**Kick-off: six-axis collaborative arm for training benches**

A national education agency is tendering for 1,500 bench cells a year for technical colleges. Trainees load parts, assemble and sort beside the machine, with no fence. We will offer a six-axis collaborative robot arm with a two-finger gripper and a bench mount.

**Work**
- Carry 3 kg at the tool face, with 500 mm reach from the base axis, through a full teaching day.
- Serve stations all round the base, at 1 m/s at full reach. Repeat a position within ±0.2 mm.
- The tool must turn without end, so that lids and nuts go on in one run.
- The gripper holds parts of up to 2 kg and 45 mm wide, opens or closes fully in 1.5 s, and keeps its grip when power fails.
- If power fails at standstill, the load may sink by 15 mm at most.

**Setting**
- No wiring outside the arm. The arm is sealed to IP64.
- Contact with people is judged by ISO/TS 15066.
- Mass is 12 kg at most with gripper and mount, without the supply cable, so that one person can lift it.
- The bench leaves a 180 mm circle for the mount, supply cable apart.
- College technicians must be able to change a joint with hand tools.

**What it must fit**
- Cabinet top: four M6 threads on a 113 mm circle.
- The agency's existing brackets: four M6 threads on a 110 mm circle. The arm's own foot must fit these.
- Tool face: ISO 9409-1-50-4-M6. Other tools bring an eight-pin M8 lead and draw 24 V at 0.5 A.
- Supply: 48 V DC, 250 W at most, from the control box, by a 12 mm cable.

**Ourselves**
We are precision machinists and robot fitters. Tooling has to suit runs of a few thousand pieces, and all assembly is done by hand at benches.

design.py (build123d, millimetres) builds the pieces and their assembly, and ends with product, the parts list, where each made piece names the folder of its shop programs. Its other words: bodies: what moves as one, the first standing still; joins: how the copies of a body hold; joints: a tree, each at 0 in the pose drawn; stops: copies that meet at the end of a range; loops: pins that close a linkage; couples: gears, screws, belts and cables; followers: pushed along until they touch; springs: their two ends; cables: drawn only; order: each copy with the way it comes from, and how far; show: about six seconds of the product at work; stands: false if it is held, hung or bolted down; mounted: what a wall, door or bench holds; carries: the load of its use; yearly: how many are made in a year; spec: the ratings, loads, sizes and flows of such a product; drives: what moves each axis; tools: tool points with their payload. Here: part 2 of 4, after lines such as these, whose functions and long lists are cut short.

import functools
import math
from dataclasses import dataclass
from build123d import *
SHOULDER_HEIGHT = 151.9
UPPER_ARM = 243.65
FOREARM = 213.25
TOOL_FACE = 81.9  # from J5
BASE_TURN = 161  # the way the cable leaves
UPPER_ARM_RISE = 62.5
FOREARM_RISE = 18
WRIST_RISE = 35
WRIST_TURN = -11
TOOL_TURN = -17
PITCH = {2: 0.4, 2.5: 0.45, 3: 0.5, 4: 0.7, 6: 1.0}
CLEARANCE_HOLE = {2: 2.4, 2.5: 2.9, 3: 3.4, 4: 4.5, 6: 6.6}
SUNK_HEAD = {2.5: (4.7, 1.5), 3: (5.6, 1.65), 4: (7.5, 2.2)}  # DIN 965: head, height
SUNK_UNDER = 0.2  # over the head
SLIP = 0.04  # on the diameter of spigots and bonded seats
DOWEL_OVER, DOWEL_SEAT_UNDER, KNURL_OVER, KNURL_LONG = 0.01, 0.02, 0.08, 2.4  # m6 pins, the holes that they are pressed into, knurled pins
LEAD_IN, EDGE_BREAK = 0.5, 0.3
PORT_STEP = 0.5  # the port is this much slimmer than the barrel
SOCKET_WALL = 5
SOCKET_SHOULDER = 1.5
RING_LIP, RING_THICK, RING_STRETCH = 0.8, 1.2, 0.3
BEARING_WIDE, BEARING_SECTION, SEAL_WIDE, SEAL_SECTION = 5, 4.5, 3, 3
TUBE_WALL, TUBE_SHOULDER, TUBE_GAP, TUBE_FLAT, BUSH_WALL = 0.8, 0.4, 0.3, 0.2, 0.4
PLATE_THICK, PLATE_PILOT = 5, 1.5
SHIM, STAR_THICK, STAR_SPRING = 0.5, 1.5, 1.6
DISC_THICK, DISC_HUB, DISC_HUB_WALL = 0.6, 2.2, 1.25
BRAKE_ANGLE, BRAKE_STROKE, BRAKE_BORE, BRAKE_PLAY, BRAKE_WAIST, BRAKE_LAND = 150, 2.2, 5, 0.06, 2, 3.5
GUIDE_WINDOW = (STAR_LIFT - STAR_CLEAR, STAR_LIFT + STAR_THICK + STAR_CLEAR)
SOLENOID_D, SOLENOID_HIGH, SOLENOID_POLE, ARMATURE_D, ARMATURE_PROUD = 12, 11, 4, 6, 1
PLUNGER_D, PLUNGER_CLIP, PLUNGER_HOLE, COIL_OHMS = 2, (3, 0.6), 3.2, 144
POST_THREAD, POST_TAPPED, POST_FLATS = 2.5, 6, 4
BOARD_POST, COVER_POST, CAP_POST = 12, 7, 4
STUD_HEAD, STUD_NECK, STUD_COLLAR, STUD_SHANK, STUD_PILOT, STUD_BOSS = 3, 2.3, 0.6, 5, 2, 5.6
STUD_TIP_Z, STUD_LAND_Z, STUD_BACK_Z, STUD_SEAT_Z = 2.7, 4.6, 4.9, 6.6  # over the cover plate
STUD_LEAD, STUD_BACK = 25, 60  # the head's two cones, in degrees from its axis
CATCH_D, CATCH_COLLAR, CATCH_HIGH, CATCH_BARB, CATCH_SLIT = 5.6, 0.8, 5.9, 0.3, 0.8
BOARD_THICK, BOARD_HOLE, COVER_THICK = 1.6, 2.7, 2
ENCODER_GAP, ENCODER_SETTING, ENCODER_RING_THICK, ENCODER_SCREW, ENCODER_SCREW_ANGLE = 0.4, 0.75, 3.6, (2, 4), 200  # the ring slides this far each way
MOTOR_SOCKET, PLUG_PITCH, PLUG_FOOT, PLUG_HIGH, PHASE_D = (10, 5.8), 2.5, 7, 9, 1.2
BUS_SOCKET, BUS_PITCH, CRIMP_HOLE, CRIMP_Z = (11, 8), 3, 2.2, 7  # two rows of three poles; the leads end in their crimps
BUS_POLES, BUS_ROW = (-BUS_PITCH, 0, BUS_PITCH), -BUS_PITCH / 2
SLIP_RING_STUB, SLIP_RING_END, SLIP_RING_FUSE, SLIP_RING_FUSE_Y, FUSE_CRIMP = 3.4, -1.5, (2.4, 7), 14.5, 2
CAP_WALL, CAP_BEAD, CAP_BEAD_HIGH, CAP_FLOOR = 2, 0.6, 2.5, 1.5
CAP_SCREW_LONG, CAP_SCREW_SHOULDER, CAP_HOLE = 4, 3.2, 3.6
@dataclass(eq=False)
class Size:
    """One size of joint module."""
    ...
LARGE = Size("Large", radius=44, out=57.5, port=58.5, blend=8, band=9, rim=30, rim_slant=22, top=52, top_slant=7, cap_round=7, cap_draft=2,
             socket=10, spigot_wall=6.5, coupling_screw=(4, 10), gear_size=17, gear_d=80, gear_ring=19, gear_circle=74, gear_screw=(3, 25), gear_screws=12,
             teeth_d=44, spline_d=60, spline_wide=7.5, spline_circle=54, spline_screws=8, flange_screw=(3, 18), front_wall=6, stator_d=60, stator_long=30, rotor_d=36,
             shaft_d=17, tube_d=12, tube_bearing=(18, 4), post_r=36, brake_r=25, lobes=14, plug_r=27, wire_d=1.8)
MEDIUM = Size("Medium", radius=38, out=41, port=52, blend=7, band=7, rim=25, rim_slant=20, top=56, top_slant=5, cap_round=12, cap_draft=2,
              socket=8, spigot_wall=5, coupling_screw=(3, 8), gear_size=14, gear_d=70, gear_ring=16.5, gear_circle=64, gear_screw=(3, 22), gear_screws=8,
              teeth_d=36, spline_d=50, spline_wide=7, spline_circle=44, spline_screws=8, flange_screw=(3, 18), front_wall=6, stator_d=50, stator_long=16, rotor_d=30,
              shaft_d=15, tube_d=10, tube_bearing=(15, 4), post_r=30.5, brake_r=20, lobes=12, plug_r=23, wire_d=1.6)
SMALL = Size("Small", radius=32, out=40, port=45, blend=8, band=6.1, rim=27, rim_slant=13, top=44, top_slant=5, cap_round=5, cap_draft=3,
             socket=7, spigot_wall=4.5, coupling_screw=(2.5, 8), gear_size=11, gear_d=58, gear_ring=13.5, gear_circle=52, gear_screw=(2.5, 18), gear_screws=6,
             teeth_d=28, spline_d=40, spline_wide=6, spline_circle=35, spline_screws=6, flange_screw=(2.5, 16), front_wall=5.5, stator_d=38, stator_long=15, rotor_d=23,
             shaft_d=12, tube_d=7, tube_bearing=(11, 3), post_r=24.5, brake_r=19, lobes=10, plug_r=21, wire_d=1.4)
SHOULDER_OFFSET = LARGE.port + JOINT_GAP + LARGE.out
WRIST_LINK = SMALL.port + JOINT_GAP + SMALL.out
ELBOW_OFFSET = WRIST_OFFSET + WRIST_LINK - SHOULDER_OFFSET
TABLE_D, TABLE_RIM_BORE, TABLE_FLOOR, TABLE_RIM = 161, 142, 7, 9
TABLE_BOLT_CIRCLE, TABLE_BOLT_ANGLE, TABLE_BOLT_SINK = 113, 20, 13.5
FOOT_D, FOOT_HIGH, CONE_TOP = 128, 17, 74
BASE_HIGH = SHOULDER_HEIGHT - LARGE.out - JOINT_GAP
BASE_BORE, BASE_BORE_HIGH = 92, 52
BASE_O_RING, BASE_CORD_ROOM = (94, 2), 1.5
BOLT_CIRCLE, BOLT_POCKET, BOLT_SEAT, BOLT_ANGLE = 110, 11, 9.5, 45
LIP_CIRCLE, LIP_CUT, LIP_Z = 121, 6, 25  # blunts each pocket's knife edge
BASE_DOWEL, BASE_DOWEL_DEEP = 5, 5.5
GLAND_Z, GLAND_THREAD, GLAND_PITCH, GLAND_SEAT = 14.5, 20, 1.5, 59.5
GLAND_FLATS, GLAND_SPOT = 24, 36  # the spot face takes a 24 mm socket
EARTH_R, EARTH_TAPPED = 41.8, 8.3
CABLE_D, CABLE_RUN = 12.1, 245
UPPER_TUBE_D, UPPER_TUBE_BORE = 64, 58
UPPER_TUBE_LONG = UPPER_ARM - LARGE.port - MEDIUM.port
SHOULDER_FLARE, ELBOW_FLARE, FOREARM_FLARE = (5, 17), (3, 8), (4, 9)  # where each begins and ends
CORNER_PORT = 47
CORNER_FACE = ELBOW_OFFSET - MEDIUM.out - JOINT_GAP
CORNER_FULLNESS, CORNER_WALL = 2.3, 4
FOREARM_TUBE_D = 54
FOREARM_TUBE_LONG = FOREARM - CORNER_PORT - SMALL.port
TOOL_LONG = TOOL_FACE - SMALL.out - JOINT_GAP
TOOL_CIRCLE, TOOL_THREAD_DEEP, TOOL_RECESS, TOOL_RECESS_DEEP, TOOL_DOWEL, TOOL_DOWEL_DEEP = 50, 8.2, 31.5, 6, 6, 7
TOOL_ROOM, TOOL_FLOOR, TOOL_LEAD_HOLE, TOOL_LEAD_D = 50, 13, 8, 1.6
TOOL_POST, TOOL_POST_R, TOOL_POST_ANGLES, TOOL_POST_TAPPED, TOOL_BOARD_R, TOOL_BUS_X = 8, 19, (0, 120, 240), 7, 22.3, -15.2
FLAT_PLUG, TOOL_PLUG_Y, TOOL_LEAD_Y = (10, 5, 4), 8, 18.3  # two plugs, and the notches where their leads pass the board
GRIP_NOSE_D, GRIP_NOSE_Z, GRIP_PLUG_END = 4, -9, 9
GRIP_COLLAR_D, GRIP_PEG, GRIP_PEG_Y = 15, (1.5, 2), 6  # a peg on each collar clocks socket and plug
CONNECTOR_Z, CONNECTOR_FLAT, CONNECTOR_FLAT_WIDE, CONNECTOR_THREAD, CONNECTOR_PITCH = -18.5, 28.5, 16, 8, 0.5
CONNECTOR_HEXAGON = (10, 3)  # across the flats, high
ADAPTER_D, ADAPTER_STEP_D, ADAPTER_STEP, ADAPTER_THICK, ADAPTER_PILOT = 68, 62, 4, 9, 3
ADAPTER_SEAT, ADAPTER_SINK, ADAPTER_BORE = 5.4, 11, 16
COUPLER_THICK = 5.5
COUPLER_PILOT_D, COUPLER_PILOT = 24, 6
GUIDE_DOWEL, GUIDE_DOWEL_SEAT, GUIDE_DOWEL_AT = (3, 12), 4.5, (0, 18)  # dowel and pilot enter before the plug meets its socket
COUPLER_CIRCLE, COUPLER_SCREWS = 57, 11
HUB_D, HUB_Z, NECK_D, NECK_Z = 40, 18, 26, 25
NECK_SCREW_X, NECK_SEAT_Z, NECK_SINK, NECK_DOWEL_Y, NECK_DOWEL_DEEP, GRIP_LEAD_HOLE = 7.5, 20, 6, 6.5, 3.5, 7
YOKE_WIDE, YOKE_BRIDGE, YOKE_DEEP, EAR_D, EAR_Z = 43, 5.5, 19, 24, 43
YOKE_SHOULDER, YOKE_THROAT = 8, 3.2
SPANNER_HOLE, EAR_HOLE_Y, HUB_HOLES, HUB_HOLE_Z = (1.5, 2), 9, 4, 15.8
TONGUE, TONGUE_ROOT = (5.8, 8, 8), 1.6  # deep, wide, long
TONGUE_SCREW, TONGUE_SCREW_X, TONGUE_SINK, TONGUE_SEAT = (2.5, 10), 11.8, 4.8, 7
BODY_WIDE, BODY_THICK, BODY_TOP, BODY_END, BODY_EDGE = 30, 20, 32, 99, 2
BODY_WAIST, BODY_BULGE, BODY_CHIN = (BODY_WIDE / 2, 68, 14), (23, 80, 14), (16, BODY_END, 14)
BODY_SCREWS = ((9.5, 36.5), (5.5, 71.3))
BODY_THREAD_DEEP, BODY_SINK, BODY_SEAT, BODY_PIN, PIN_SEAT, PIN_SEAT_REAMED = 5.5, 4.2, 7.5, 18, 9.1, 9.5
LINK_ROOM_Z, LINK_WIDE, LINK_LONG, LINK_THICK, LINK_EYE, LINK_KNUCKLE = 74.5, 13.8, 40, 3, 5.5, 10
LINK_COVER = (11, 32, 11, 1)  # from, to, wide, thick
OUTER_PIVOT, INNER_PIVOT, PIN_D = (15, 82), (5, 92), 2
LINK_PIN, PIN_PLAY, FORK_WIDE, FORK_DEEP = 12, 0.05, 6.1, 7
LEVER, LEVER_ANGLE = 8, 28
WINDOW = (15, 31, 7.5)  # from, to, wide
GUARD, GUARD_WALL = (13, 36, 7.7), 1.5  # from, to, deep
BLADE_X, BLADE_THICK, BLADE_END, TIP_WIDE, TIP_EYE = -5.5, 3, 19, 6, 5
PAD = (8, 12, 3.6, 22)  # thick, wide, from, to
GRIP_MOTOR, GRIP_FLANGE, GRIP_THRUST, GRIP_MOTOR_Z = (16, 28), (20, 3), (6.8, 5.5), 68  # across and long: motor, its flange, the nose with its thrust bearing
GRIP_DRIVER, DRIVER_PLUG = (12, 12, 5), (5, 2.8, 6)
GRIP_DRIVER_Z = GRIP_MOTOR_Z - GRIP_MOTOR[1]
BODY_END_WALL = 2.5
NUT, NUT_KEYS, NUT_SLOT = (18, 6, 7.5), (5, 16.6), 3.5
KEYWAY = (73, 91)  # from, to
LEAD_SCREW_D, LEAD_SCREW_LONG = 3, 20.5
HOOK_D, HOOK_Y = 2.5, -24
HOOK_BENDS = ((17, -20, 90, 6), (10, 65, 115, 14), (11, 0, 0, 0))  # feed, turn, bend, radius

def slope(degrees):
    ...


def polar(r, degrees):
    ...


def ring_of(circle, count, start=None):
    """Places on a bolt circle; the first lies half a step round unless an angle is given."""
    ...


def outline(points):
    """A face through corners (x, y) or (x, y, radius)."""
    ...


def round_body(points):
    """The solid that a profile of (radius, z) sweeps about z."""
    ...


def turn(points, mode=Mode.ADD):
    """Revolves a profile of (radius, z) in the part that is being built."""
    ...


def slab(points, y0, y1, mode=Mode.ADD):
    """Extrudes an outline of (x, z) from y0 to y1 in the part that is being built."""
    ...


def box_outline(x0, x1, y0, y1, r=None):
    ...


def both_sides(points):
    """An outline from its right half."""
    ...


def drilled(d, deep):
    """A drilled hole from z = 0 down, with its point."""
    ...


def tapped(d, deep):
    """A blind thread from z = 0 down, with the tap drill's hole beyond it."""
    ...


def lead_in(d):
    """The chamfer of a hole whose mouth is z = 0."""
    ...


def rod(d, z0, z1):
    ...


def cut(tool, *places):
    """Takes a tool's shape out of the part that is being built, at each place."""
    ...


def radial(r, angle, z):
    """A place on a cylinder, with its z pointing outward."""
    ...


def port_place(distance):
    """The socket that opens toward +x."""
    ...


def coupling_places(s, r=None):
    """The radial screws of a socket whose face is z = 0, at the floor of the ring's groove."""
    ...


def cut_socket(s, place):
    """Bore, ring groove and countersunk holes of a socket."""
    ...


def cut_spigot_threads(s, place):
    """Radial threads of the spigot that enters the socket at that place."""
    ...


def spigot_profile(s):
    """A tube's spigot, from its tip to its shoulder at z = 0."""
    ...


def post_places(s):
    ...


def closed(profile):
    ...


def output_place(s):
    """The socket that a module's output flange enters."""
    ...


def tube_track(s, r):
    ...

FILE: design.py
def make_tube_bearing_outer(s):
    """With its balls and shields."""
    ball_r, r, wide = s.tube_r + 0.68, s.tube_bearing[0] / 2, s.tube_bearing[1]
    with BuildPart() as ring:
        turn([(ball_r, 0.2), (r - 0.65, 0.2), (r - 0.65, 0), (r, 0, 0.15), (r, wide, 0.15), (r - 0.65, wide), (r - 0.65, wide - 0.2), (ball_r, wide - 0.2), *tube_track(s, ball_r)[::-1]])
    return ring.part


def make_solenoid():
    """Stands on the board, z = 0. A 0.2 shim lies on its pole.

    It pulls in on 48 V for 50 ms (16 W, 620 ampere-turns): 1.2 N across the open gap, 0.75 N hot, against the spring's 0.32 N.
    Chopped to a quarter of that current (1 W), it holds with over 3 N against the spring's 0.76 N.
    """
    r, rod_r, clip_r, bore_r, stop = SOLENOID_D / 2, (PLUNGER_D + BRAKE_PLAY) / 2, PLUNGER_HOLE / 2, (ARMATURE_D + BRAKE_PLAY) / 2, PLUNGER_CLIP[1] + BRAKE_STROKE
    with BuildPart() as frame:
        turn([(clip_r, 0), (r, 0), (r, SOLENOID_HIGH), (bore_r, SOLENOID_HIGH), (bore_r, SOLENOID_POLE), (rod_r, SOLENOID_POLE), (rod_r, stop), (clip_r, stop)])
    return frame.part


def make_brake_plunger():
    """It only bears on the pin's flat head, so the two needn't be in line. A push on the armature's end frees the brake by hand."""
    r, tip, head = PLUNGER_D / 2, GUIDE_WINDOW[1] + BRAKE_LAND - BOARD_POST - BOARD_THICK, SOLENOID_HIGH + ARMATURE_PROUD
    clip_r, clip = PLUNGER_CLIP[0] / 2, PLUNGER_CLIP[1]
    with BuildPart() as plunger:
        turn([(0, tip), (r - 0.3, tip), (r, tip + 0.3), (r, 0), (clip_r, 0), (clip_r, clip), (r, clip), (r, SOLENOID_POLE), (ARMATURE_D / 2, SOLENOID_POLE), (ARMATURE_D / 2, head), (0, head)])
    return plunger.part


def make_chip(long, wide, high):
    with BuildPart() as chip:
        Box(long, wide, high, align=(Align.CENTER, Align.CENTER, Align.MIN))
    return chip.part


def plug_outline(size, inset):
    """A housing with one keyed corner."""
    x, y = size[0] / 2 - inset, size[1] / 2 - inset
    return [(-x, -y), (x, -y), (x, y - 1), (x - 1, y), (-x, y)]


def make_header(size):
    with BuildPart() as header:
        extrude(outline(plug_outline(size, 0)), PLUG_FOOT, dir=(0, 0, 1))
        extrude(Pos(0, 0, 2) * outline(plug_outline(size, 0.8)), PLUG_FOOT, dir=(0, 0, 1), mode=Mode.SUBTRACT)
    return header.part


def make_plug(size):
    with BuildPart() as plug:
        extrude(Pos(0, 0, 2) * outline(plug_outline(size, 0.79)), PLUG_HIGH - 2, dir=(0, 0, 1))
    return plug.part


def make_bus_plug():
    """One keyed housing for all leads of a wire set; their crimped contacts click into it once they are through the tube."""
    housing = make_plug(BUS_SOCKET)
    with BuildPart() as plug:
        add(housing)
        cut(rod(CRIMP_HOLE, CRIMP_Z, PLUG_HIGH), *[(x, y) for x in BUS_POLES for y in (BUS_ROW, -BUS_ROW)])
    return plug.part


def make_post(high, stud):
    """Hexagon standoff, tapped above and with a stud below z = 0."""
    with BuildPart() as post:
        with BuildSketch():
            RegularPolygon(POST_FLATS / 2, 6, major_radius=False)
        extrude(amount=high)
        add(rod(POST_THREAD, -stud, 0))
        cut(rod(POST_THREAD, high - post_thread_depth(high), high))
    return post.part


def post_thread_depth(high):
    return min(6, high - 0.7)


def make_cap_stud():
    """Screwed into the elbow's cap; z = 0 on the cover plate. The slim cone goes in by hand, and the steep one behind it holds."""
    head, neck = STUD_HEAD / 2, STUD_NECK / 2
    tip, neck_z = head - (STUD_LAND_Z - STUD_TIP_Z) * slope(STUD_LEAD), STUD_BACK_Z + (head - neck) / slope(STUD_BACK)
    with BuildPart() as stud:
        with BuildSketch(Plane.XY.offset(STUD_SEAT_Z)):
            RegularPolygon(POST_FLATS / 2, 6, major_radius=False)
        extrude(amount=-STUD_COLLAR)
        add(rod(POST_THREAD, STUD_SEAT_Z, STUD_SEAT_Z + STUD_SHANK))
        turn([(0, STUD_TIP_Z), (tip, STUD_TIP_Z), (head, STUD_LAND_Z), (head, STUD_BACK_Z), (neck, neck_z), (neck, STUD_SEAT_Z), (0, STUD_SEAT_Z)])
    return stud.part


def make_cap_catch():
    """Four jaws that snap behind the stud's head. A bump of 150 N on the crown and the gasket together pull on it with 50 N at most."""
    bore, throat = STUD_HEAD / 2, STUD_HEAD / 2 - CATCH_BARB
    throat_z = STUD_BACK_Z + CATCH_BARB / slope(STUD_BACK)
    with BuildPart() as catch:
        turn([(bore, CATCH_COLLAR), (CATCH_D / 2, CATCH_COLLAR), (CATCH_D / 2, CATCH_HIGH), (bore + 0.2, CATCH_HIGH), (throat, throat_z + 0.2), (throat, throat_z), (bore, STUD_BACK_Z)])
        with PolarLocations(0, 2, angular_range=180):
            Box(CATCH_SLIT, 2 * CATCH_D, 3 * CATCH_HIGH, mode=Mode.SUBTRACT)
        with BuildSketch():
            RegularPolygon(CATCH_D / 2 + 0.15, 6, major_radius=False)
        extrude(amount=CATCH_COLLAR)
        add(rod(POST_THREAD, -6, 0))
    return catch.part


def encoder_screw_place(s):
    return radial(s.ring_seat_r - TUBE_FLAT + ENCODER_SCREW[1], 0, ENCODER_RING_THICK / 2)


def make_encoder_ring(s):
    """It slides down the tube onto a feeler of ENCODER_GAP that lies on its reader; the set screw on the tube's flat then keeps it there."""
    bore_r, high = s.ring_seat_r + 0.015, ENCODER_RING_THICK
    with BuildPart() as ring:
        turn([(bore_r + EDGE_BREAK, 0), (s.magnet_r, 0), (s.magnet_r, high), (bore_r, high), (bore_r, EDGE_BREAK)])
        cut(rod(ENCODER_SCREW[0], -ENCODER_SCREW[1] - 1, 3), encoder_screw_place(s))
    return ring.part


def make_encoder_disc(s):
    """Bonded on the shaft's ground tail, against its shoulder and clear of the brake nut."""
    hub_r = s.nose_r + DISC_HUB_WALL
    with BuildPart() as disc:
        turn([(s.nose_r + 0.2, 0), (s.disc_r, 0), (s.disc_r, DISC_THICK), (hub_r, DISC_THICK), (hub_r, DISC_HUB), (s.nose_r, DISC_HUB), (s.nose_r, 0.2)])
    return disc.part


def make_cable_bush(hole, long, rim):
    """Lines a hole whose mouth is z = 0."""
    r = hole / 2 - SLIP
    with BuildPart() as bush:
        turn([(r - BUSH_WALL, -0.8, 0.7), (r + rim, -0.8), (r + rim, 0), (r, 0), (r, long), (r - BUSH_WALL, long)])
    return bush.part


def make_tube_bush(s):
    """At the tube's head its rim also keeps the bearing on."""
    return make_cable_bush(2 * s.way_r, 4, TUBE_WALL + 0.6)


def make_slip_ring_case():
    """Stands on the cover plate, centred by the tube's bearing; z = 0 on the plate's underside."""
    r = SMALL.tube_bearing[0] / 2 + 0.05
    with BuildPart() as case:
        turn([(r, COVER_THICK), (8.5, COVER_THICK), (8.5, 4), (6.25, 4), (6.25, 9), (0, 9), (0, 8), (3.55, 8), (3.55, 4.5), (2.55, 4.5), (2.55, 3.5), (r, 3.5)])
    return case.part


def make_slip_ring_fuse():
    """The lead is crimped into both ends."""
    d, long = SLIP_RING_FUSE
    with BuildPart() as fuse:
        add(rod(d, 0, long))
        cut(rod(SMALL.wire_d, -FUSE_CRIMP, FUSE_CRIMP), (0, 0, 0), (0, 0, long))
    return fuse.part


def make_slip_ring_rotor():
    r = SLIP_RING_STUB / 2
    with BuildPart() as rotor:
        turn([(0, SLIP_RING_END), (r - 0.3, SLIP_RING_END), (r, SLIP_RING_END + 0.5), (r, 3.2), (2.5, 3.2), (2.5, 4.55), (3.5, 4.55), (3.5, 7.95), (0, 7.95)])
    return rotor.part


# ================================================================ standard parts
CAP_HEAD = {2: (3.8, 1.5), 2.5: (4.5, 2), 3: (5.5, 2.5), 6: (10, 5)}  # ISO 4762: head, key
BUTTON_HEAD = {2.5: (4.7, 1.4, 1.5), 4: (7.6, 2.2, 2.5), 6: (10.5, 3.3, 4)}  # ISO 7380: head, height, key
SUNK_KEY = {2.5: 1.7, 3: 2, 4: 2.8}  # DIN 965, TX 8, 10 and 20


def make_screw(d, long, head, key):
    """head: its profile from the shank to its top."""
    top = head[-1][1]
    with BuildPart() as screw:
        turn([(0, -long), (0.38 * d, -long), (d / 2, 0.12 * d - long), *head, (0, top)])
        with BuildSketch(Plane.XY.offset(top)):
            RegularPolygon(key / 2, 6, major_radius=False)
        extrude(amount=-0.4 * d, mode=Mode.SUBTRACT)
    return screw.part


def make_cap_screw(d, long):
    head, key = CAP_HEAD[d]
    return make_screw(d, long, [(d / 2, 0), (head / 2, 0), (head / 2, 0.9 * d), (0.46 * head, d)], key)


def make_button_screw(d, long):
    head, high, key = BUTTON_HEAD[d]
    return make_screw(d, long, [(d / 2, 0), (head / 2, 0), (head / 2, 0.15 * high), (0.42 * head, 0.55 * high), (0.24 * head, high)], key)


def make_shoulder_screw():
    """Its shoulder seats on the steel post, so the plastic cap carries only its gasket's load."""
    plain = make_button_screw(POST_THREAD, CAP_SCREW_LONG)
    with BuildPart() as screw:
        add([plain, rod(CAP_SCREW_SHOULDER, -CAP_FLOOR, 0)])
    return screw.part


def make_sunk_screw(d, long):
    head, high = SUNK_HEAD[d]
    return make_screw(d, long, [(d / 2, -high), (head / 2, (head - d) / 2 - high), (head / 2, 0)], SUNK_KEY[d])


def make_dowel(d, long):
    r, c = (d + DOWEL_OVER) / 2, d / 10
    with BuildPart() as pin:
        turn([(0, 0), (r - c, 0), (r, c), (r, long - c), (r - c, long), (0, long)])
    return pin.part


def make_knurled_pin(d, long):
    r, knurl_r, c = d / 2, (d + KNURL_OVER) / 2, d / 10
    with BuildPart() as pin:
        turn([(0, 0), (r - c, 0), (r, c), (r, long - KNURL_LONG - 0.3), (knurl_r, long - KNURL_LONG), (knurl_r, long - c), (r - c, long), (0, long)])
    return pin.part


def make_o_ring(bore, cord):
    with BuildPart() as ring:
        Torus((bore + cord) / 2, cord / 2)
    return ring.part


def make_set_screw(d, long):
    return make_screw(d, long, [(d / 2, 0)], 0.45 * d)


# ================================================================ table plate and base; the cable leaves along +x
def bolt_places(circle=BOLT_CIRCLE):
    return ring_of(circle, 4, BOLT_ANGLE)


def base_dowel_places():
    return ring_of(BOLT_CIRCLE, 2, BOLT_ANGLE + 45)


def table_plate_profile():
    r, bore = TABLE_D / 2, TABLE_RIM_BORE / 2
    return [(r - 2, 0), (r, 2), (r, TABLE_RIM, 2), (r - 3, TABLE_RIM)], [(0, 0), (0, TABLE_FLOOR), (bore, TABLE_FLOOR), (bore, TABLE_RIM - LEAD_IN), (bore + LEAD_IN, TABLE_RIM)]


def make_table_plate():
    with BuildPart() as plate:
        turn(closed(table_plate_profile()))
        cut(rod(6, 0, TABLE_FLOOR), *bolt_places())
        cut(rod(BASE_DOWEL - DOWEL_SEAT_UNDER, 0, TABLE_FLOOR), *base_dowel_places())
        with Locations(*[(x, y, TABLE_FLOOR) for x, y in ring_of(TABLE_BOLT_CIRCLE, 4, TABLE_BOLT_ANGLE)]):
            CounterSinkHole(CLEARANCE_HOLE[6] / 2, TABLE_BOLT_SINK / 2, TABLE_FLOOR, 90)
    return plate.part


def base_profile():
    s = LARGE
    neck_r, seal_r = s.spigot_r - SOCKET_SHOULDER, BASE_O_RING[0] / 2 + BASE_O_RING[1]
    return ([(FOOT_D / 2 - LEAD_IN, 0), (FOOT_D / 2, LEAD_IN), (FOOT_D / 2, FOOT_HIGH, 3), (s.port_r, CONE_TOP, 20), (s.port_r, BASE_HIGH)],
            [(seal_r, 0), (seal_r, BASE_CORD_ROOM), (BASE_BORE / 2, BASE_CORD_ROOM), (BASE_BORE / 2, BASE_BORE_HIGH), (neck_r, BASE_BORE_HIGH), (neck_r, BASE_HIGH)])


def gland_place():
    return radial(GLAND_SEAT, 0, GLAND_Z)


def earth_place():
    return Pos(-EARTH_R, 0, BASE_BORE_HIGH) * Rot(180, 0, 0)


def make_base():
    with BuildPart() as base:
        turn(closed(base_profile()))
        cut_socket(LARGE, Pos(0, 0, BASE_HIGH))
        cut(rod(BOLT_POCKET, BOLT_SEAT, CONE_TOP), *bolt_places())
        cut(rod(LIP_CUT, LIP_Z, CONE_TOP), *bolt_places(LIP_CIRCLE))
        cut(rod(CLEARANCE_HOLE[6], 0, BOLT_SEAT), *bolt_places())
        cut(drilled(BASE_DOWEL + PIN_PLAY, BASE_DOWEL_DEEP), *[Pos(x, y) * Rot(180, 0, 0) for x, y in base_dowel_places()])
        cut(round_body([(0, -FOOT_D / 4), (GLAND_THREAD / 2, -FOOT_D / 4), (GLAND_THREAD / 2, 0), (GLAND_SPOT / 2, 0), (GLAND_SPOT / 2, 10), (0, 10)]), gland_place())
        cut(tapped(4, EARTH_TAPPED), earth_place())
    return base.part


def make_cable_gland():
    """Its body and its dome nut each have a hexagon."""
    with BuildPart() as gland:
        turn([(CABLE_D / 2, -10), (GLAND_THREAD / 2, -10), (GLAND_THREAD / 2, 11), (CABLE_D / 2 + 0.8, 16), (CABLE_D / 2, 16)])
        for z, flats in ((0, GLAND_FLATS), (6, GLAND_FLATS - 2)):
            with BuildSketch(Plane.XY.offset(z)):
                RegularPolygon(flats / 2, 6, major_radius=False, rotation=30)
                Circle(CABLE_D / 2, mode=Mode.SUBTRACT)
            extrude(amount=4.5)
    return gland.part


def make_earth_lug():
    with BuildPart() as lug:
        turn(box_outline(2.15, 4, 0, 0.8))
        slab([(3, 0), (12, 0), (12, 3.6), (6, 3.6), (5, 0.8), (3, 0.8)], -1.8, 1.8)
    return lug.part


# ================================================================ tubes and elbow corner
def tube_outside(d, long, low, low_flare, high, high_flare):
    """A tube with a flare and a spigot at each end; its shoulders are at z = 0 and z = long."""
    end = lambda s, flare: [*spigot_profile(s), (s.port_r, flare[0], 4), (d / 2, flare[1], 6)]
    return [*end(low, low_flare), *[(p[0], long - p[1], *p[2:]) for p in reversed(end(high, high_flare))]]


def upper_tube_profile():
    outside = tube_outside(UPPER_TUBE_D, UPPER_TUBE_LONG, LARGE, SHOULDER_FLARE, MEDIUM, ELBOW_FLARE)
    low_r, high_r, r = LARGE.spigot_r - LARGE.spigot_wall, MEDIUM.spigot_r - MEDIUM.spigot_wall, UPPER_TUBE_BORE / 2
    return outside, [(low_r, outside[0][1]), (low_r, 8), (r, 14), (r, UPPER_TUBE_LONG - 6), (high_r, UPPER_TUBE_LONG - 3), (high_r, outside[-1][1])]


def forearm_tube_profile():
    outside = tube_outside(FOREARM_TUBE_D, FOREARM_TUBE_LONG, SMALL, FOREARM_FLARE, SMALL, FOREARM_FLARE)
    r = SMALL.spigot_r - SMALL.spigot_wall
    return outside, [(r, outside[0][1]), (r, outside[-1][1])]


def tube_ends(long):
    """The sockets that a tube's two spigots enter."""
    return Location(), Pos(0, 0, long) * Rot(180, 0, 0)


def make_upper_tube():
    with BuildPart() as tube:
        turn(closed(upper_tube_profile()))
        for s, end in zip((LARGE, MEDIUM), tube_ends(UPPER_TUBE_LONG)):
            cut_spigot_threads(s, end)
    return tube.part


def make_forearm_tube():
    with BuildPart() as tube:
        turn(closed(forearm_tube_profile()))
        for end in tube_ends(FOREARM_TUBE_LONG):
            cut_spigot_threads(SMALL, end)
    return tube.part


CORNER_SOCKETS = ((MEDIUM, Pos(0, 0, CORNER_FACE)), (SMALL, port_place(CORNER_PORT)))


@functools.cache
def corner_body(hollow=False, stock=0.0):
    """The bend from the elbow's output (+z) to the forearm (+x), lofted through circles that fan about its throat; hollow: the room in it."""
    big, small = MEDIUM.port_r, SMALL.port_r
    z0, x1 = CORNER_FACE - RING_LIP - MEDIUM.band, CORNER_PORT - RING_LIP - SMALL.band
    mouth = (SOCKET_WALL - PORT_STEP + SOCKET_SHOULDER) * hollow
    sections, steps = [], 8
    for k in range(steps + 1):
        t = k / steps
        c, s = math.cos(t * math.pi / 2), math.sin(t * math.pi / 2)
        full = (abs(c) ** CORNER_FULLNESS + s**CORNER_FULLNESS) ** (-1 / CORNER_FULLNESS)
        back = Vector(x1 - (x1 + big) * c * full, 0, z0 - (z0 + small) * s * full)
        throat = Vector(x1 - (x1 - big) * c, 0, z0 - (z0 - small) * s)
        wall = mouth - (mouth - CORNER_WALL) * math.sin(t * math.pi) ** 2 * hollow
        across = (throat - back).normalized()
        sections.append(Face(Wire.make_circle((throat - back).length / 2 - wall, Plane((back + throat) / 2, across, Vector(0, 1, 0).cross(across)))))
    with BuildPart() as body:
        loft(sections)
        for size, place in CORNER_SOCKETS:
            with Locations(place):
                add(rod(2 * (size.port_r - mouth), -RING_LIP - size.band, stock))
    return body.part


def make_elbow_corner():
    with BuildPart() as corner:
        add(corner_body())
        cut(corner_body(hollow=True))
        for s, place in CORNER_SOCKETS:
            cut_socket(s, place)
    return corner.part


# ================================================================ tool flange
TOOL_SOCKET = Pos(0, 0, -TOOL_LONG) * Rot(180, 0, 0)
CONNECTOR_PLACE = radial(CONNECTOR_FLAT, -90, CONNECTOR_Z)
TOOL_DOWEL_AT = (0, -TOOL_CIRCLE / 2)


def tool_post_places():
    return [polar(TOOL_POST_R, a) for a in TOOL_POST_ANGLES]


def tool_flange_profile():
    r, recess_r = SMALL.port_r, TOOL_RECESS / 2
    return ([(r, -TOOL_LONG), (r, -1), (r - 1, 0)],
            [(TOOL_ROOM / 2, -TOOL_LONG), (TOOL_ROOM / 2, -TOOL_FLOOR), (TOOL_LEAD_HOLE / 2, -TOOL_FLOOR), (TOOL_LEAD_HOLE / 2, -TOOL_RECESS_DEEP),
             (recess_r, -TOOL_RECESS_DEEP), (recess_r, -LEAD_IN), (recess_r + LEAD_IN, 0)])


def make_tool_flange():
    with BuildPart() as flange:
        turn(closed(tool_flange_profile()))
        cut_socket(SMALL, TOOL_SOCKET)
        cut(tapped(6, TOOL_THREAD_DEEP), *ring_of(TOOL_CIRCLE, 4))
        cut(drilled(TOOL_DOWEL, TOOL_DOWEL_DEEP), TOOL_DOWEL_AT)
        cut(drilled(*GRIP_PEG), (0, GRIP_PEG_Y, -TOOL_RECESS_DEEP))
        cut(tapped(POST_THREAD, TOOL_POST_TAPPED), *[Pos(x, y, -TOOL_FLOOR) * Rot(180, 0, 0) for x, y in tool_post_places()])
        slab(box_outline(-SMALL.radius, SMALL.radius, CONNECTOR_Z - CONNECTOR_FLAT_WIDE / 2, CONNECTOR_Z + CONNECTOR_FLAT_WIDE / 2), -SMALL.radius, -CONNECTOR_FLAT, Mode.SUBTRACT)
        cut(rod(CONNECTOR_THREAD, -6, 0), CONNECTOR_PLACE)
    return flange.part


def make_tool_board():
    with BuildPart() as board:
        with BuildSketch():
            Circle(TOOL_BOARD_R)
            for side in (1, -1):
                add(outline(box_outline(-2.5 * side, 2.5 * side, side * (TOOL_LEAD_Y - 1.8), side * TOOL_ROOM, 1)), mode=Mode.SUBTRACT)
            with Locations(*tool_post_places()):
                Circle(BOARD_HOLE / 2, mode=Mode.SUBTRACT)
        extrude(amount=BOARD_THICK)
    return board.part


def make_tool_connector():
    """With its hexagon, and its dust cap on."""
    with BuildPart() as connector:
        turn([(0, -5), (CONNECTOR_THREAD / 2, -5), (CONNECTOR_THREAD / 2, 0), (4.5, 0), (4.5, 10.5, 1.5), (0, 10.5)])
        with BuildSketch():
            RegularPolygon(CONNECTOR_HEXAGON[0] / 2, 6, major_radius=False)
        extrude(amount=CONNECTOR_HEXAGON[1])
    return connector.part


def keyed_nose(play):
    """The section of the gripper's plug: round, with one flat."""
    with BuildSketch() as nose:
        Circle(GRIP_NOSE_D / 2 + play)
        split(bisect_by=Plane.YZ.offset(GRIP_NOSE_D / 2 - 0.5 + play), keep=Keep.BOTTOM)
    return Pos(0, 0, GRIP_NOSE_Z - play) * nose.face()


def make_gripper_socket():
    """Potted into the tool flange"""
    r, floor, nose = TOOL_LEAD_HOLE / 2 - SLIP, -TOOL_RECESS_DEEP, keyed_nose(0.1)
    with BuildPart() as socket:
        turn([(0, -TOOL_FLOOR), (r - LEAD_IN, -TOOL_FLOOR), (r, LEAD_IN - TOOL_FLOOR), (r, floor), (GRIP_COLLAR_D / 2, floor), (GRIP_COLLAR_D / 2, floor + 1), (0, floor + 1)])
        extrude(nose, TOOL_FLOOR, dir=(0, 0, 1), mode=Mode.SUBTRACT)
        chamfer(socket.faces().sort_by(Axis.Z)[-1].inner_wires()[0].edges(), LEAD_IN)
        with Locations((0, GRIP_PEG_Y, floor)):
            add(rod(GRIP_PEG[0] - SLIP, 0.2 - GRIP_PEG[1], 0))
    return socket.part

def make_gripper_plug():
    """Bonded into the coupler; it mates as the gripper is put on"""
    r, front, collar, nose = GRIP_LEAD_HOLE / 2 - SLIP, 1.3 - TOOL_RECESS_DEEP, ADAPTER_THICK - COUPLER_PILOT, keyed_nose(0)
    with BuildPart() as plug:
        turn([(0, front), (r, front), (r, collar - 1), (GRIP_COLLAR_D / 2, collar - 1), (GRIP_COLLAR_D / 2, collar), (r, collar), (r, GRIP_PLUG_END), (0, GRIP_PLUG_END)])
        extrude(nose, front - GRIP_NOSE_Z, dir=(0, 0, 1))
        chamfer(plug.faces().sort_by(Axis.Z)[0].edges(), EDGE_BREAK)
        with Locations((0, GRIP_PEG_Y, collar)):
            add(rod(GRIP_PEG[0] - SLIP, 0, GRIP_PEG[1] - 0.2))
    return plug.part


# ================================================================ gripper
def adapter_profile():
    pilot_r, step_r, r, seat_r = TOOL_RECESS / 2 - SLIP / 2, ADAPTER_STEP_D / 2, ADAPTER_D / 2, COUPLER_PILOT_D / 2
    floor = ADAPTER_THICK - COUPLER_PILOT - 0.5
    return ([(pilot_r - LEAD_IN, -ADAPTER_PILOT), (pilot_r, LEAD_IN - ADAPTER_PILOT), (pilot_r, 0), (step_r - LEAD_IN, 0), (step_r, LEAD_IN), (step_r, ADAPTER_STEP),
             (r - 1, ADAPTER_STEP), (r, ADAPTER_STEP + 1), (r, ADAPTER_THICK - 0.8), (r - 0.8, ADAPTER_THICK)],
            [(ADAPTER_BORE / 2, -ADAPTER_PILOT), (ADAPTER_BORE / 2, floor), (seat_r, floor), (seat_r, ADAPTER_THICK - LEAD_IN), (seat_r + LEAD_IN, ADAPTER_THICK)])


def coupler_screw_places():
    """Evenly spaced; the cable hook stands in the place of one."""
    return ring_of(COUPLER_CIRCLE, COUPLER_SCREWS + 1, -90)[1:]


def make_adapter():
    with BuildPart() as adapter:
        turn(closed(adapter_profile()))
        cut(rod(CLEARANCE_HOLE[6], 0, ADAPTER_SEAT), *ring_of(TOOL_CIRCLE, 4))
        cut(rod(ADAPTER_SINK, ADAPTER_SEAT, ADAPTER_THICK), *ring_of(TOOL_CIRCLE, 4))
        cut(rod(TOOL_DOWEL - DOWEL_SEAT_UNDER, 0, ADAPTER_THICK), TOOL_DOWEL_AT)
        cut(rod(3, 0, ADAPTER_THICK), *coupler_screw_places())
        cut(rod(GUIDE_DOWEL[0] + 2 * PIN_PLAY, 0, ADAPTER_THICK), GUIDE_DOWEL_AT)
        cut(lead_in(GUIDE_DOWEL[0] + 2 * PIN_PLAY), (*GUIDE_DOWEL_AT, ADAPTER_THICK))
    return adapter.part


def coupler_profile():
    pilot_r, r, tip, face = COUPLER_PILOT_D / 2 - SLIP / 2, ADAPTER_D / 2, ADAPTER_THICK - COUPLER_PILOT, ADAPTER_THICK + COUPLER_THICK
    return ([(pilot_r - LEAD_IN, tip), (pilot_r, tip + LEAD_IN), (pilot_r, ADAPTER_THICK), (r - 0.8, ADAPTER_THICK), (r, ADAPTER_THICK + 0.8), (r, face - 1.5), (r - 1.5, face),
             (HUB_D / 2, face), (HUB_D / 2, HUB_Z - 1), (HUB_D / 2 - 1, HUB_Z), (NECK_D / 2, HUB_Z), (NECK_D / 2, NECK_Z)],
            [(GRIP_LEAD_HOLE / 2, tip), (GRIP_LEAD_HOLE / 2, NECK_Z)])


def neck_screw_places():
    return [(NECK_SCREW_X, 0), (-NECK_SCREW_X, 0)]


def neck_dowel_places():
    return [(0, NECK_DOWEL_Y), (0, -NECK_DOWEL_Y)]


def hub_hole_places():
    return [radial(HUB_D / 2, (k + 0.5) * 360 / HUB_HOLES, HUB_HOLE_Z) for k in range(HUB_HOLES)]


def make_coupler():
    with BuildPart() as coupler:
        turn(closed(coupler_profile()))
        cut(rod(CLEARANCE_HOLE[3], 0, NECK_Z), *neck_screw_places())
        cut(rod(CLEARANCE_HOLE[3], 0, NECK_Z), *coupler_screw_places())
        cut(rod(NECK_SINK, 0, NECK_SEAT_Z), *neck_screw_places())
        cut(drilled(PIN_D + PIN_PLAY, NECK_DOWEL_DEEP), *[(x, y, NECK_Z) for x, y in neck_dowel_places()])
        cut(rod(HOOK_D + PIN_PLAY, 0, NECK_Z), (0, HOOK_Y))
        cut(drilled(GUIDE_DOWEL[0] - DOWEL_SEAT_UNDER, GUIDE_DOWEL_SEAT + 0.5), Pos(*GUIDE_DOWEL_AT, ADAPTER_THICK) * Rot(180, 0, 0))
        cut(drilled(*GRIP_PEG), Pos(0, GRIP_PEG_Y, ADAPTER_THICK - COUPLER_PILOT) * Rot(180, 0, 0))
        cut(rod(SPANNER_HOLE[0], -SPANNER_HOLE[1], 0), *hub_hole_places())
    return coupler.part


def make_cable_hook():
    at, heading, toward, edges = Vector(0, 0, 0), Vector(0, 0, 1), Vector(1, 0, 0), []
    for feed, twist, bend, r in HOOK_BENDS:
        edges.append(Edge.make_line(at, at + heading * feed))
        at, toward = at + heading * feed, toward.rotate(Axis((0, 0, 0), heading), twist)
        if bend:
            centre, about = at + toward * r, Axis((0, 0, 0), heading.cross(toward))
            edges.append(Edge.make_three_point_arc(at, *[centre - toward.rotate(about, a) * r for a in (bend / 2, bend)]))
            at, heading, toward = edges[-1] @ 1, heading.rotate(about, bend), toward.rotate(about, bend)
    with BuildPart() as hook:
        with BuildSketch():
            Circle(HOOK_D / 2)
        sweep(path=Wire(edges))
    return hook.part


def yoke_side():
    with BuildSketch() as side:
        add(outline(box_outline(-YOKE_DEEP / 2, YOKE_DEEP / 2, NECK_Z, EAR_Z)))
        with Locations((0, EAR_Z)):
            Circle(EAR_D / 2)
        fillet([v for v in side.vertices() if NECK_Z + 1 < v.Y < EAR_Z - 1], 6)
    return side.face()


def yoke_gap():
    return both_sides([(BODY_WIDE / 2 + 0.1, NECK_Z + YOKE_BRIDGE, YOKE_THROAT), (BODY_WIDE / 2 + 0.1, EAR_Z + EAR_D / 2 + 4)])


def tongue_outlines(play=0.0):
    """The two tongues onto which the back shell is screwed"""
    x, half = BODY_WIDE / 2 + 0.1 - play, TONGUE[2] / 2 + play
    upper = [(x + 4, half + 2), (x, half + 2), (x, half, TONGUE_ROOT), (x - TONGUE[0], half, 1.3)]
    return [[(side * p[0], EAR_Z + up * p[1], *p[2:]) for up in (1, -1) for p in upper[::up]] for side in (1, -1)]


def tongue_screw_places():
    return mirrored([(TONGUE_SCREW_X, EAR_Z)])


def ear_hole_places():
    return [Pos(0, y) * radial(YOKE_WIDE / 2, angle, EAR_Z) for angle in (0, 180) for y in (EAR_HOLE_Y, -EAR_HOLE_Y)]


def make_yoke():
    x, under, side = YOKE_WIDE / 2, NECK_Z + YOKE_BRIDGE, yoke_side()
    with BuildPart() as yoke:
        extrude(Plane.YZ * side, x, both=True)
        slab(both_sides([(x, NECK_Z, YOKE_SHOULDER), (x, EAR_Z + EAR_D)]), -EAR_D, EAR_D, Mode.INTERSECT)
        slab(yoke_gap(), -EAR_D, EAR_D, Mode.SUBTRACT)
        for tongue in tongue_outlines():
            slab(tongue, -TONGUE[1] / 2, TONGUE[1] / 2)
        cut(rod(TONGUE_SCREW[0], -TONGUE[1] / 2, TONGUE[1] / 2), *[Plane.XZ.location * Pos(*at) for at in tongue_screw_places()])
        cut(rod(3, NECK_Z, under), *neck_screw_places())
        cut(rod(GRIP_LEAD_HOLE, NECK_Z, under))
        cut(rod(PIN_D, NECK_Z, under), *neck_dowel_places())
        cut(rod(SPANNER_HOLE[0], -SPANNER_HOLE[1], 0), *ear_hole_places())
    return yoke.part


def mirrored(places):
    return [(side * x, y) for x, y in places for side in (1, -1)]


def shell_pockets(front):
    """Outline and depth of the rooms for the links, driver, motor and its flange, the yoke's tongues, the plug, the motor's nose and the nut's keys"""
    motor_r, plug_x, nose_r = GRIP_MOTOR[0] / 2, DRIVER_PLUG[0] / 2 + 0.3, GRIP_THRUST[0] / 2 + 0.1
    return [(box_outline(-BODY_WIDE, BODY_WIDE, LINK_ROOM_Z, BODY_END + 5), LINK_WIDE / 2 + 0.1),
            (box_outline(-6.8, 6.8, BODY_TOP + BODY_END_WALL, GRIP_DRIVER_Z + 3, 1.6), 7),
            (box_outline(-motor_r - 0.03, motor_r + 0.03, GRIP_DRIVER_Z - 1.6, GRIP_MOTOR_Z - 1, 1.6), motor_r),
            (box_outline(-GRIP_FLANGE[0] / 2 - 2, GRIP_FLANGE[0] / 2 + 2, GRIP_MOTOR_Z - GRIP_FLANGE[1] - 0.05, GRIP_MOTOR_Z, 1.4), motor_r),
            *[(tongue, TONGUE[1] / 2 + 0.1 * front) for tongue in tongue_outlines(0.03)],
            (box_outline(-plug_x, plug_x, BODY_TOP - 3, GRIP_DRIVER_Z), DRIVER_PLUG[1] / 2 + 0.3),
            (box_outline(-nose_r, nose_r, GRIP_MOTOR_Z - 3, LINK_ROOM_Z + 3), nose_r),
            (box_outline(-(NUT_KEYS[0] + 0.08) / 2, (NUT_KEYS[0] + 0.08) / 2, *KEYWAY, 1.6), NUT_KEYS[1] / 2 + 0.1)]


def shell_mouths():
    """The pockets that fit closely, and so have a lead-in: from, to along x and along y, and the depth of the mouth"""
    motor_x, key_x, notch_x, notch_y = GRIP_MOTOR[0] / 2 + 0.03, NUT_KEYS[0] / 2 + 0.04, BODY_WIDE / 2 + 0.07 - TONGUE[0], TONGUE[2] / 2 + 0.03
    return [(-motor_x, motor_x, GRIP_DRIVER_Z - 1, GRIP_MOTOR_Z - 1, 0), (-key_x, key_x, LINK_ROOM_Z + 2.5, KEYWAY[1] - 2, LINK_WIDE / 2 + 0.1),
            (notch_x, BODY_WIDE, EAR_Z - notch_y, EAR_Z + notch_y, 0), (-BODY_WIDE, -notch_x, EAR_Z - notch_y, EAR_Z + notch_y, 0)]


def mouth_outline(x0, x1, y0, y1, over=0.0):
    return box_outline(x0 - over, x1 + over, y0 - over, y1 + over, 1.3 + over)


def shell_outline():
    return both_sides([(BODY_WIDE / 2, BODY_TOP, 4), BODY_WAIST, BODY_BULGE, BODY_CHIN])


def make_shell(front):
    """Lies on its back: the parting face is z = 0, and y runs along the gripper. The pivot pins are pressed into the back shell.

    Two screws of 1,500 N draw the back shell onto the yoke's tongues: at a friction of 0.15 they bear 5 N m, where the rated load gives 2.
    """
    half, pivots, pin_hole = BODY_THICK / 2, mirrored([OUTER_PIVOT, INNER_PIVOT]), PIN_D + PIN_PLAY * front
    with BuildPart() as shell:
        extrude(outline(shell_outline()), half, dir=(0, 0, -1))
        fillet(shell.faces().sort_by(Axis.Z)[0].edges(), BODY_EDGE)
        for points, deep in shell_pockets(front):
            extrude(outline(points), deep, dir=(0, 0, -1), mode=Mode.SUBTRACT)
        for *mouth, deep in shell_mouths():
            loft([Pos(0, 0, over - EDGE_BREAK - deep) * outline(mouth_outline(*mouth, over)) for over in (-0.2, EDGE_BREAK)], mode=Mode.SUBTRACT)
        cut(rod(pin_hole, -PIN_SEAT if front else -PIN_SEAT_REAMED, 0), *pivots)
        cut(lead_in(pin_hole), *[(x, y, -LINK_WIDE / 2 - 0.1) for x, y in pivots])
        if front:
            cut(rod(2 - PITCH[2], -half, 0), *mirrored(BODY_SCREWS))
            cut(rod(2, -BODY_THREAD_DEEP, 0), *mirrored(BODY_SCREWS))
        else:
            cut(rod(CLEARANCE_HOLE[2], -half, 0), *mirrored(BODY_SCREWS))
            cut(rod(BODY_SINK, -half, -BODY_SEAT), *mirrored(BODY_SCREWS))
            cut(rod(CLEARANCE_HOLE[TONGUE_SCREW[0]], -half, 0), *tongue_screw_places())
            cut(rod(TONGUE_SINK, -half, -TONGUE_SEAT), *tongue_screw_places())
    return shell.part


LEVER_PIN = polar(LEVER, 180 + LEVER_ANGLE)
TIP_PIN = (OUTER_PIVOT[0] - INNER_PIVOT[0], OUTER_PIVOT[1] - INNER_PIVOT[1])


def window_outline(inset=0.0):
    return box_outline(WINDOW[0] + inset, WINDOW[1] - inset, inset - WINDOW[2] / 2, WINDOW[2] / 2 - inset, 1.7 - inset)


def make_link(outer):
    """Pivots about z, and runs along y. The outer link has a knuckle, the lever for the nut and a window for its guard."""
    with BuildPart() as link:
        with BuildSketch() as plan:
            add(outline(box_outline(-LINK_THICK / 2, LINK_THICK / 2, 0, LINK_LONG)))
            with Locations((0, 0), (0, LINK_LONG)):
                Circle(LINK_EYE / 2)
            if outer:
                Circle(LINK_KNUCKLE / 2)
                SlotCenterPoint((LEVER_PIN[0] / 2, LEVER_PIN[1] / 2), LEVER_PIN, LINK_EYE)
                fillet([v for v in plan.vertices() if abs(math.hypot(v.X, v.Y) - LINK_KNUCKLE / 2) < 1e-3 and v.X < -LINK_THICK / 2 - 0.1], 2.2)
            fillet([v for v in plan.vertices() if abs(abs(v.X) - LINK_THICK / 2) < 1e-3 and 0 < v.Y < LINK_LONG], 2.2)
        extrude(amount=LINK_WIDE / 2, both=True)
        with Locations((0, LINK_LONG)):
            Box(2 * LINK_EYE, 2 * FORK_DEEP, FORK_WIDE, mode=Mode.SUBTRACT)
        cut(rod(PIN_D + PIN_PLAY, -LINK_WIDE, LINK_WIDE))
        cut(rod(PIN_D, -LINK_WIDE, LINK_WIDE), (0, LINK_LONG), *[LEVER_PIN] * outer)
        cut(lead_in(PIN_D), *[(x, y, LINK_WIDE / 2) for x, y in ((0, 0), (0, LINK_LONG), *[LEVER_PIN] * outer)])
        cut(lead_in(PIN_D), *[Pos(x, y, -LINK_WIDE / 2) * Rot(180, 0, 0) for x, y in ((0, 0), (0, LINK_LONG))])
        if outer:
            extrude(outline(box_outline(-2 * LEVER, -LINK_EYE / 2, -LEVER, LEVER)), FORK_WIDE / 2, both=True, mode=Mode.SUBTRACT)
            extrude(Plane.YZ * outline(window_outline()), LINK_THICK, both=True, mode=Mode.SUBTRACT)
    return link.part


def make_link_cover():
    """Stuck on the back of each outer link and the face of each inner one; x runs along the link."""
    start, end, wide, thick = LINK_COVER
    with BuildPart() as cover:
        extrude(outline(box_outline(start, end, -wide / 2, wide / 2, 1)), thick)
    return cover.part


def guard_outline(inset=0.0):
    half = LINK_WIDE / 2 - 0.3 - inset
    return box_outline(GUARD[0] + inset, GUARD[1] - inset, -half, half, 2 - inset)


def guard_outside():
    """Fills the gap between a finger's links; its open side is z = 0, and x runs along the link."""
    with BuildPart() as guard:
        extrude(outline(guard_outline()), GUARD[2], taper=1)
        extrude(Pos(0, 0, GUARD[2]) * outline(window_outline(0.05)), LINK_THICK)
    return guard.part


def guard_inside():
    with BuildPart() as room:
        extrude(outline(guard_outline(GUARD_WALL)), GUARD[2] - GUARD_WALL, taper=1)
        extrude(outline(window_outline(GUARD_WALL - 0.1)), GUARD[2] + LINK_THICK - GUARD_WALL, taper=1)
    return room.part


def make_finger_guard():
    outside, inside = guard_outside(), guard_inside()
    with BuildPart() as guard:
        add(outside)
        cut(inside)
    return guard.part


def make_fingertip():
    """Its origin is the inner link's pin."""
    x0, x1 = BLADE_X - BLADE_THICK / 2, BLADE_X + BLADE_THICK / 2
    with BuildPart() as tip:
        with BuildSketch():
            SlotCenterPoint((TIP_PIN[0] / 2, TIP_PIN[1] / 2), TIP_PIN, TIP_EYE)
            add(outline([(0, 0), (0, TIP_EYE / 2), (x1, TIP_EYE / 2, 1.05), (x1, BLADE_END, 0.5), (x0, BLADE_END, 0.5), (x0, -x0 - TIP_EYE / math.sqrt(2)), polar(TIP_EYE / 2, 225)]))
            with Locations((0, 0), TIP_PIN):
                Circle((PIN_D + PIN_PLAY) / 2, mode=Mode.SUBTRACT)
        extrude(amount=TIP_WIDE / 2, both=True)
        chamfer(tip.faces().filter_by(Plane.XY).edges(), EDGE_BREAK)
    return tip.part


def pad_outside():
    """Its mouth is z = 0."""
    thick, wide, start, end = PAD
    with BuildPart() as pad:
        extrude(Plane.YZ * outline([(-wide / 2, 0), (wide / 2, 0), (wide / 2, end - start, 5), (-wide / 2, end - start, 5)]), thick / 2, both=True)
        fillet([e for e in pad.edges() if abs(e.center().X) > thick / 2 - 0.01 and e.center().Z > 0.01], 1.5)
    return pad.part


def pad_inside():
    return Pos(-BLADE_THICK / 2, -TIP_WIDE / 2) * Solid.make_box(BLADE_THICK, TIP_WIDE, BLADE_END - PAD[2])


def make_finger_pad():
    outside = pad_outside()
    with BuildPart() as pad:
        add(outside)
        cut(pad_inside())
    return pad.part


def nut_outline():
    quarter = [(NUT[0] / 2, NUT[1] / 2 - LEAD_IN), (NUT[0] / 2 - LEAD_IN, NUT[1] / 2), (NUT_KEYS[0] / 2, NUT[1] / 2, 1.3), (NUT_KEYS[0] / 2, NUT_KEYS[1] / 2)]
    return both_sides([*[(p[0], -p[1], *p[2:]) for p in reversed(quarter)], *quarter])


def make_drive_nut():
    """A lever's pin slides in the slot at each end; two keys run in the shells and keep a load on one finger off the screw"""
    mouth = (PIN_D + PIN_PLAY + 2 * EDGE_BREAK) / math.sqrt(2)
    with BuildPart() as nut:
        extrude(outline(nut_outline()), NUT[2] / 2, both=True)
        with Locations((NUT[0] / 2, 0), (-NUT[0] / 2, 0)):
            Box(2 * NUT_SLOT, NUT_KEYS[1], PIN_D + PIN_PLAY, mode=Mode.SUBTRACT)
            Box(mouth, NUT_KEYS[1], mouth, rotation=(0, 45, 0), mode=Mode.SUBTRACT)
        cut(rod(LEAD_SCREW_D, -NUT[2], NUT[2]))
    return nut.part


def make_grip_motor():
    """The face of its flange, which passes the screw's pull to the shells, is z = 0."""
    (d, long), (nose_d, nose), bore_r = GRIP_MOTOR, GRIP_THRUST, LEAD_SCREW_D / 2 + 0.03
    with BuildPart() as motor:
        add([rod(d, -long, -GRIP_FLANGE[1]), rod(nose_d, 0, nose)])
        slab(box_outline(-GRIP_FLANGE[0] / 2, GRIP_FLANGE[0] / 2, -GRIP_FLANGE[1], 0), -d / 2, d / 2)
        turn([(0, 0.95), (2.55, 0.95), (2.55, 3.05), (bore_r, 3.05), (bore_r, nose), (0, nose)], Mode.SUBTRACT)
    return motor.part


def make_lead_screw():
    r = LEAD_SCREW_D / 2
    with BuildPart() as screw:
        turn([(0, 1), (2.5, 1), (2.5, 3), (r, 3), (r, LEAD_SCREW_LONG - 0.4), (r - 0.4, LEAD_SCREW_LONG), (0, LEAD_SCREW_LONG)])
    return screw.part


def driver_plug_section(over=0.0):
    """With one keyed corner; it lies at the shells' end."""
    return Pos(0, 0, BODY_TOP - GRIP_DRIVER_Z) * outline(plug_outline(DRIVER_PLUG, -over))


def make_grip_driver():
    """Sits on the terminals of the motor and its Hall sensors, z = 0, with its socket toward the arm."""
    with BuildPart() as driver:
        Box(*GRIP_DRIVER, align=(Align.CENTER, Align.CENTER, Align.MAX))
        extrude(driver_plug_section(), DRIVER_PLUG[2], dir=(0, 0, 1), mode=Mode.SUBTRACT)
    return driver.part


def make_driver_plug():
    """The small end of the gripper's lead: 5.8 across its corners, it passes the 6.1 bore of the yoke's bush."""
    with BuildPart() as plug:
        extrude(driver_plug_section(0.01), DRIVER_PLUG[2], dir=(0, 0, 1))
    return plug.part


# ================================================================ where everything stands
def rising(degrees):
    x, z = polar(1, degrees)
    return Vector(x, 0, z)


def frame(origin, x, z):
    return Plane(origin, x, z).location


def point(place, *xyz):
    return (place * Pos(*xyz)).position


def way(place, *xyz):
    return point(place, *xyz) - place.position


@dataclass(eq=False)
class Module:
    """One joint of the arm."""

    joint: str
    number: int
    size: Size
    index: int  # among the modules of its size
    at: Location  # of its housing
    socket: Location  # that its output flange enters
    case: str  # the bodies of housing and output
    driven: str

    def __post_init__(m):
        m.output = m.socket * output_place(m.size).inverse()
        m.rotor, m.star, m.brake, m.plunger = (f"{m.joint} {part}" for part in ("rotor", "star", "brake", "plunger"))

    def own(m, piece, count=1):
        """Its copies of a piece that comes in three sizes."""
        return copies(f"{m.size.name} {piece}", count, m.index)

    def common(m, piece, count=1):
        """Its copies of a piece that all six share."""
        return copies(piece, count, m.number)


def copies(piece, count=1, lot=1):
    return [f"{piece}-{(lot - 1) * count + k + 1}" for k in range(count)]


ASIDE, UP, FLIP = Vector(0, 1, 0), Vector(0, 0, 1), Rot(180, 0, 0)
TABLE = Rot(0, 0, BASE_TURN)
BASE = Pos(0, 0, TABLE_FLOOR) * TABLE
J1 = frame(UP * (TABLE_FLOOR + SHOULDER_HEIGHT), ASIDE, UP)
J2 = frame(J1.position + ASIDE * SHOULDER_OFFSET, rising(UPPER_ARM_RISE), ASIDE)
J3 = frame(J2.position + rising(UPPER_ARM_RISE) * UPPER_ARM, -rising(UPPER_ARM_RISE), -ASIDE)
CORNER = frame(J3.position + ASIDE * ELBOW_OFFSET, rising(FOREARM_RISE), -ASIDE)
J4 = frame(CORNER.position + rising(FOREARM_RISE) * FOREARM, -rising(FOREARM_RISE), ASIDE)
J5 = frame(J4.position - ASIDE * WRIST_LINK, ASIDE, -rising(WRIST_RISE))
J6 = frame(J5.position + rising(WRIST_RISE) * WRIST_LINK, -rising(WRIST_RISE), rising(WRIST_RISE + 90)) * Rot(WRIST_TURN, 0, 0)
TOOL = J6 * frame((0, 0, -TOOL_FACE), (0, 1, 0), (0, 0, -1)) * Rot(0, 0, TOOL_TURN)
UPPER_TUBE = J2 * port_place(LARGE.port)
FOREARM_TUBE = CORNER * port_place(CORNER_PORT)

MODULES = [
    Module("base", 1, LARGE, 1, J1, BASE * Pos(0, 0, BASE_HIGH), "shoulder link", "foot"),
    Module("shoulder", 2, LARGE, 2, J2, J1 * port_place(LARGE.port), "upper arm", "shoulder link"),
    Module("elbow", 3, MEDIUM, 1, J3, CORNER * Pos(0, 0, CORNER_FACE), "upper arm", "forearm"),
    Module("wrist 1", 4, SMALL, 1, J4, J5 * port_place(SMALL.port), "forearm", "wrist 1 link"),
    Module("wrist 2", 5, SMALL, 2, J5, J6 * port_place(SMALL.port), "wrist 1 link", "wrist 2 link"),
    Module("wrist 3", 6, SMALL, 3, J6, TOOL * TOOL_SOCKET, "wrist 2 link", "hand"),
]
BASE_JOINT, SHOULDER, ELBOW, WRIST_1, WRIST_2, WRIST_3 = MODULES
SCREWED_CAPS = [m for m in MODULES if m is not ELBOW]

# The ten couplings, by size: socket, the copy that has it, its body.
COUPLINGS = {
    LARGE: [(BASE_JOINT.socket, "Base-1", "foot"), (SHOULDER.socket, "Large housing-1", "shoulder link"), (UPPER_TUBE, "Large housing-2", "upper arm")],
    MEDIUM: [(J3 * port_place(MEDIUM.port), "Medium housing-1", "upper arm"), (ELBOW.socket, "Elbow corner-1", "forearm")],
    SMALL: [(FOREARM_TUBE, "Elbow corner-1", "forearm"), (J4 * port_place(SMALL.port), "Small housing-1", "forearm"), (WRIST_1.socket, "Small housing-2", "wrist 1 link"),
            (WRIST_2.socket, "Small housing-3", "wrist 2 link"), (WRIST_3.socket, "Tool flange-1", "hand")],
}


def in_housing(s, z=0.0, *places):
    """These places, at that height in each housing of one size."""
    return [m.at * Pos(0, 0, z) * Location(p) for m in MODULES if m.size is s for p in places or [(0, 0)]]


def on_output(s, z=0.0, *places):
    return [m.output * Pos(0, 0, z) * Location(p) for m in MODULES if m.size is s for p in places or [(0, 0)]]


def from_below(places):
    return [Pos(x, y) * FLIP for x, y in places]


def bearing_places(s):
    return in_housing(s, 0, (0, 0, s.floor_z - BEARING_WIDE), (0, 0, s.plate_z - PLATE_PILOT))


def on_tube(s, z=0.0, place=Location()):
    """The tube's flat looks over the low side of the housing's rim, where a driver reaches the set screw."""
    return in_housing(s, z, Rot(0, 0, ENCODER_SCREW_ANGLE) * place)


def tube_bush_places(s):
    """At the foot of each wire tube, then at each head but that of wrist 3, which has the slip ring."""
    return [*on_output(s, s.spigot_z), *[m.output * Pos(0, 0, s.tube_top) * FLIP for m in MODULES[:-1] if m.size is s]]


def friction_washer_places(s):
    return in_housing(s, s.star_z, (0, 0, -SHIM), (0, 0, STAR_THICK))


def ring_places(s):
    return [socket * Pos(0, 0, -RING_LIP - s.band) for socket, _, _ in COUPLINGS[s]]


def coupling_screw_places(s):
    return [socket * p * Pos(0, 0, -SUNK_UNDER) for socket, _, _ in COUPLINGS[s] for p in coupling_places(s)]


def on_posts(height, modules=MODULES):
    return [m.at * Pos(x, y, height(m.size)) for m in modules for x, y in post_places(m.size)]
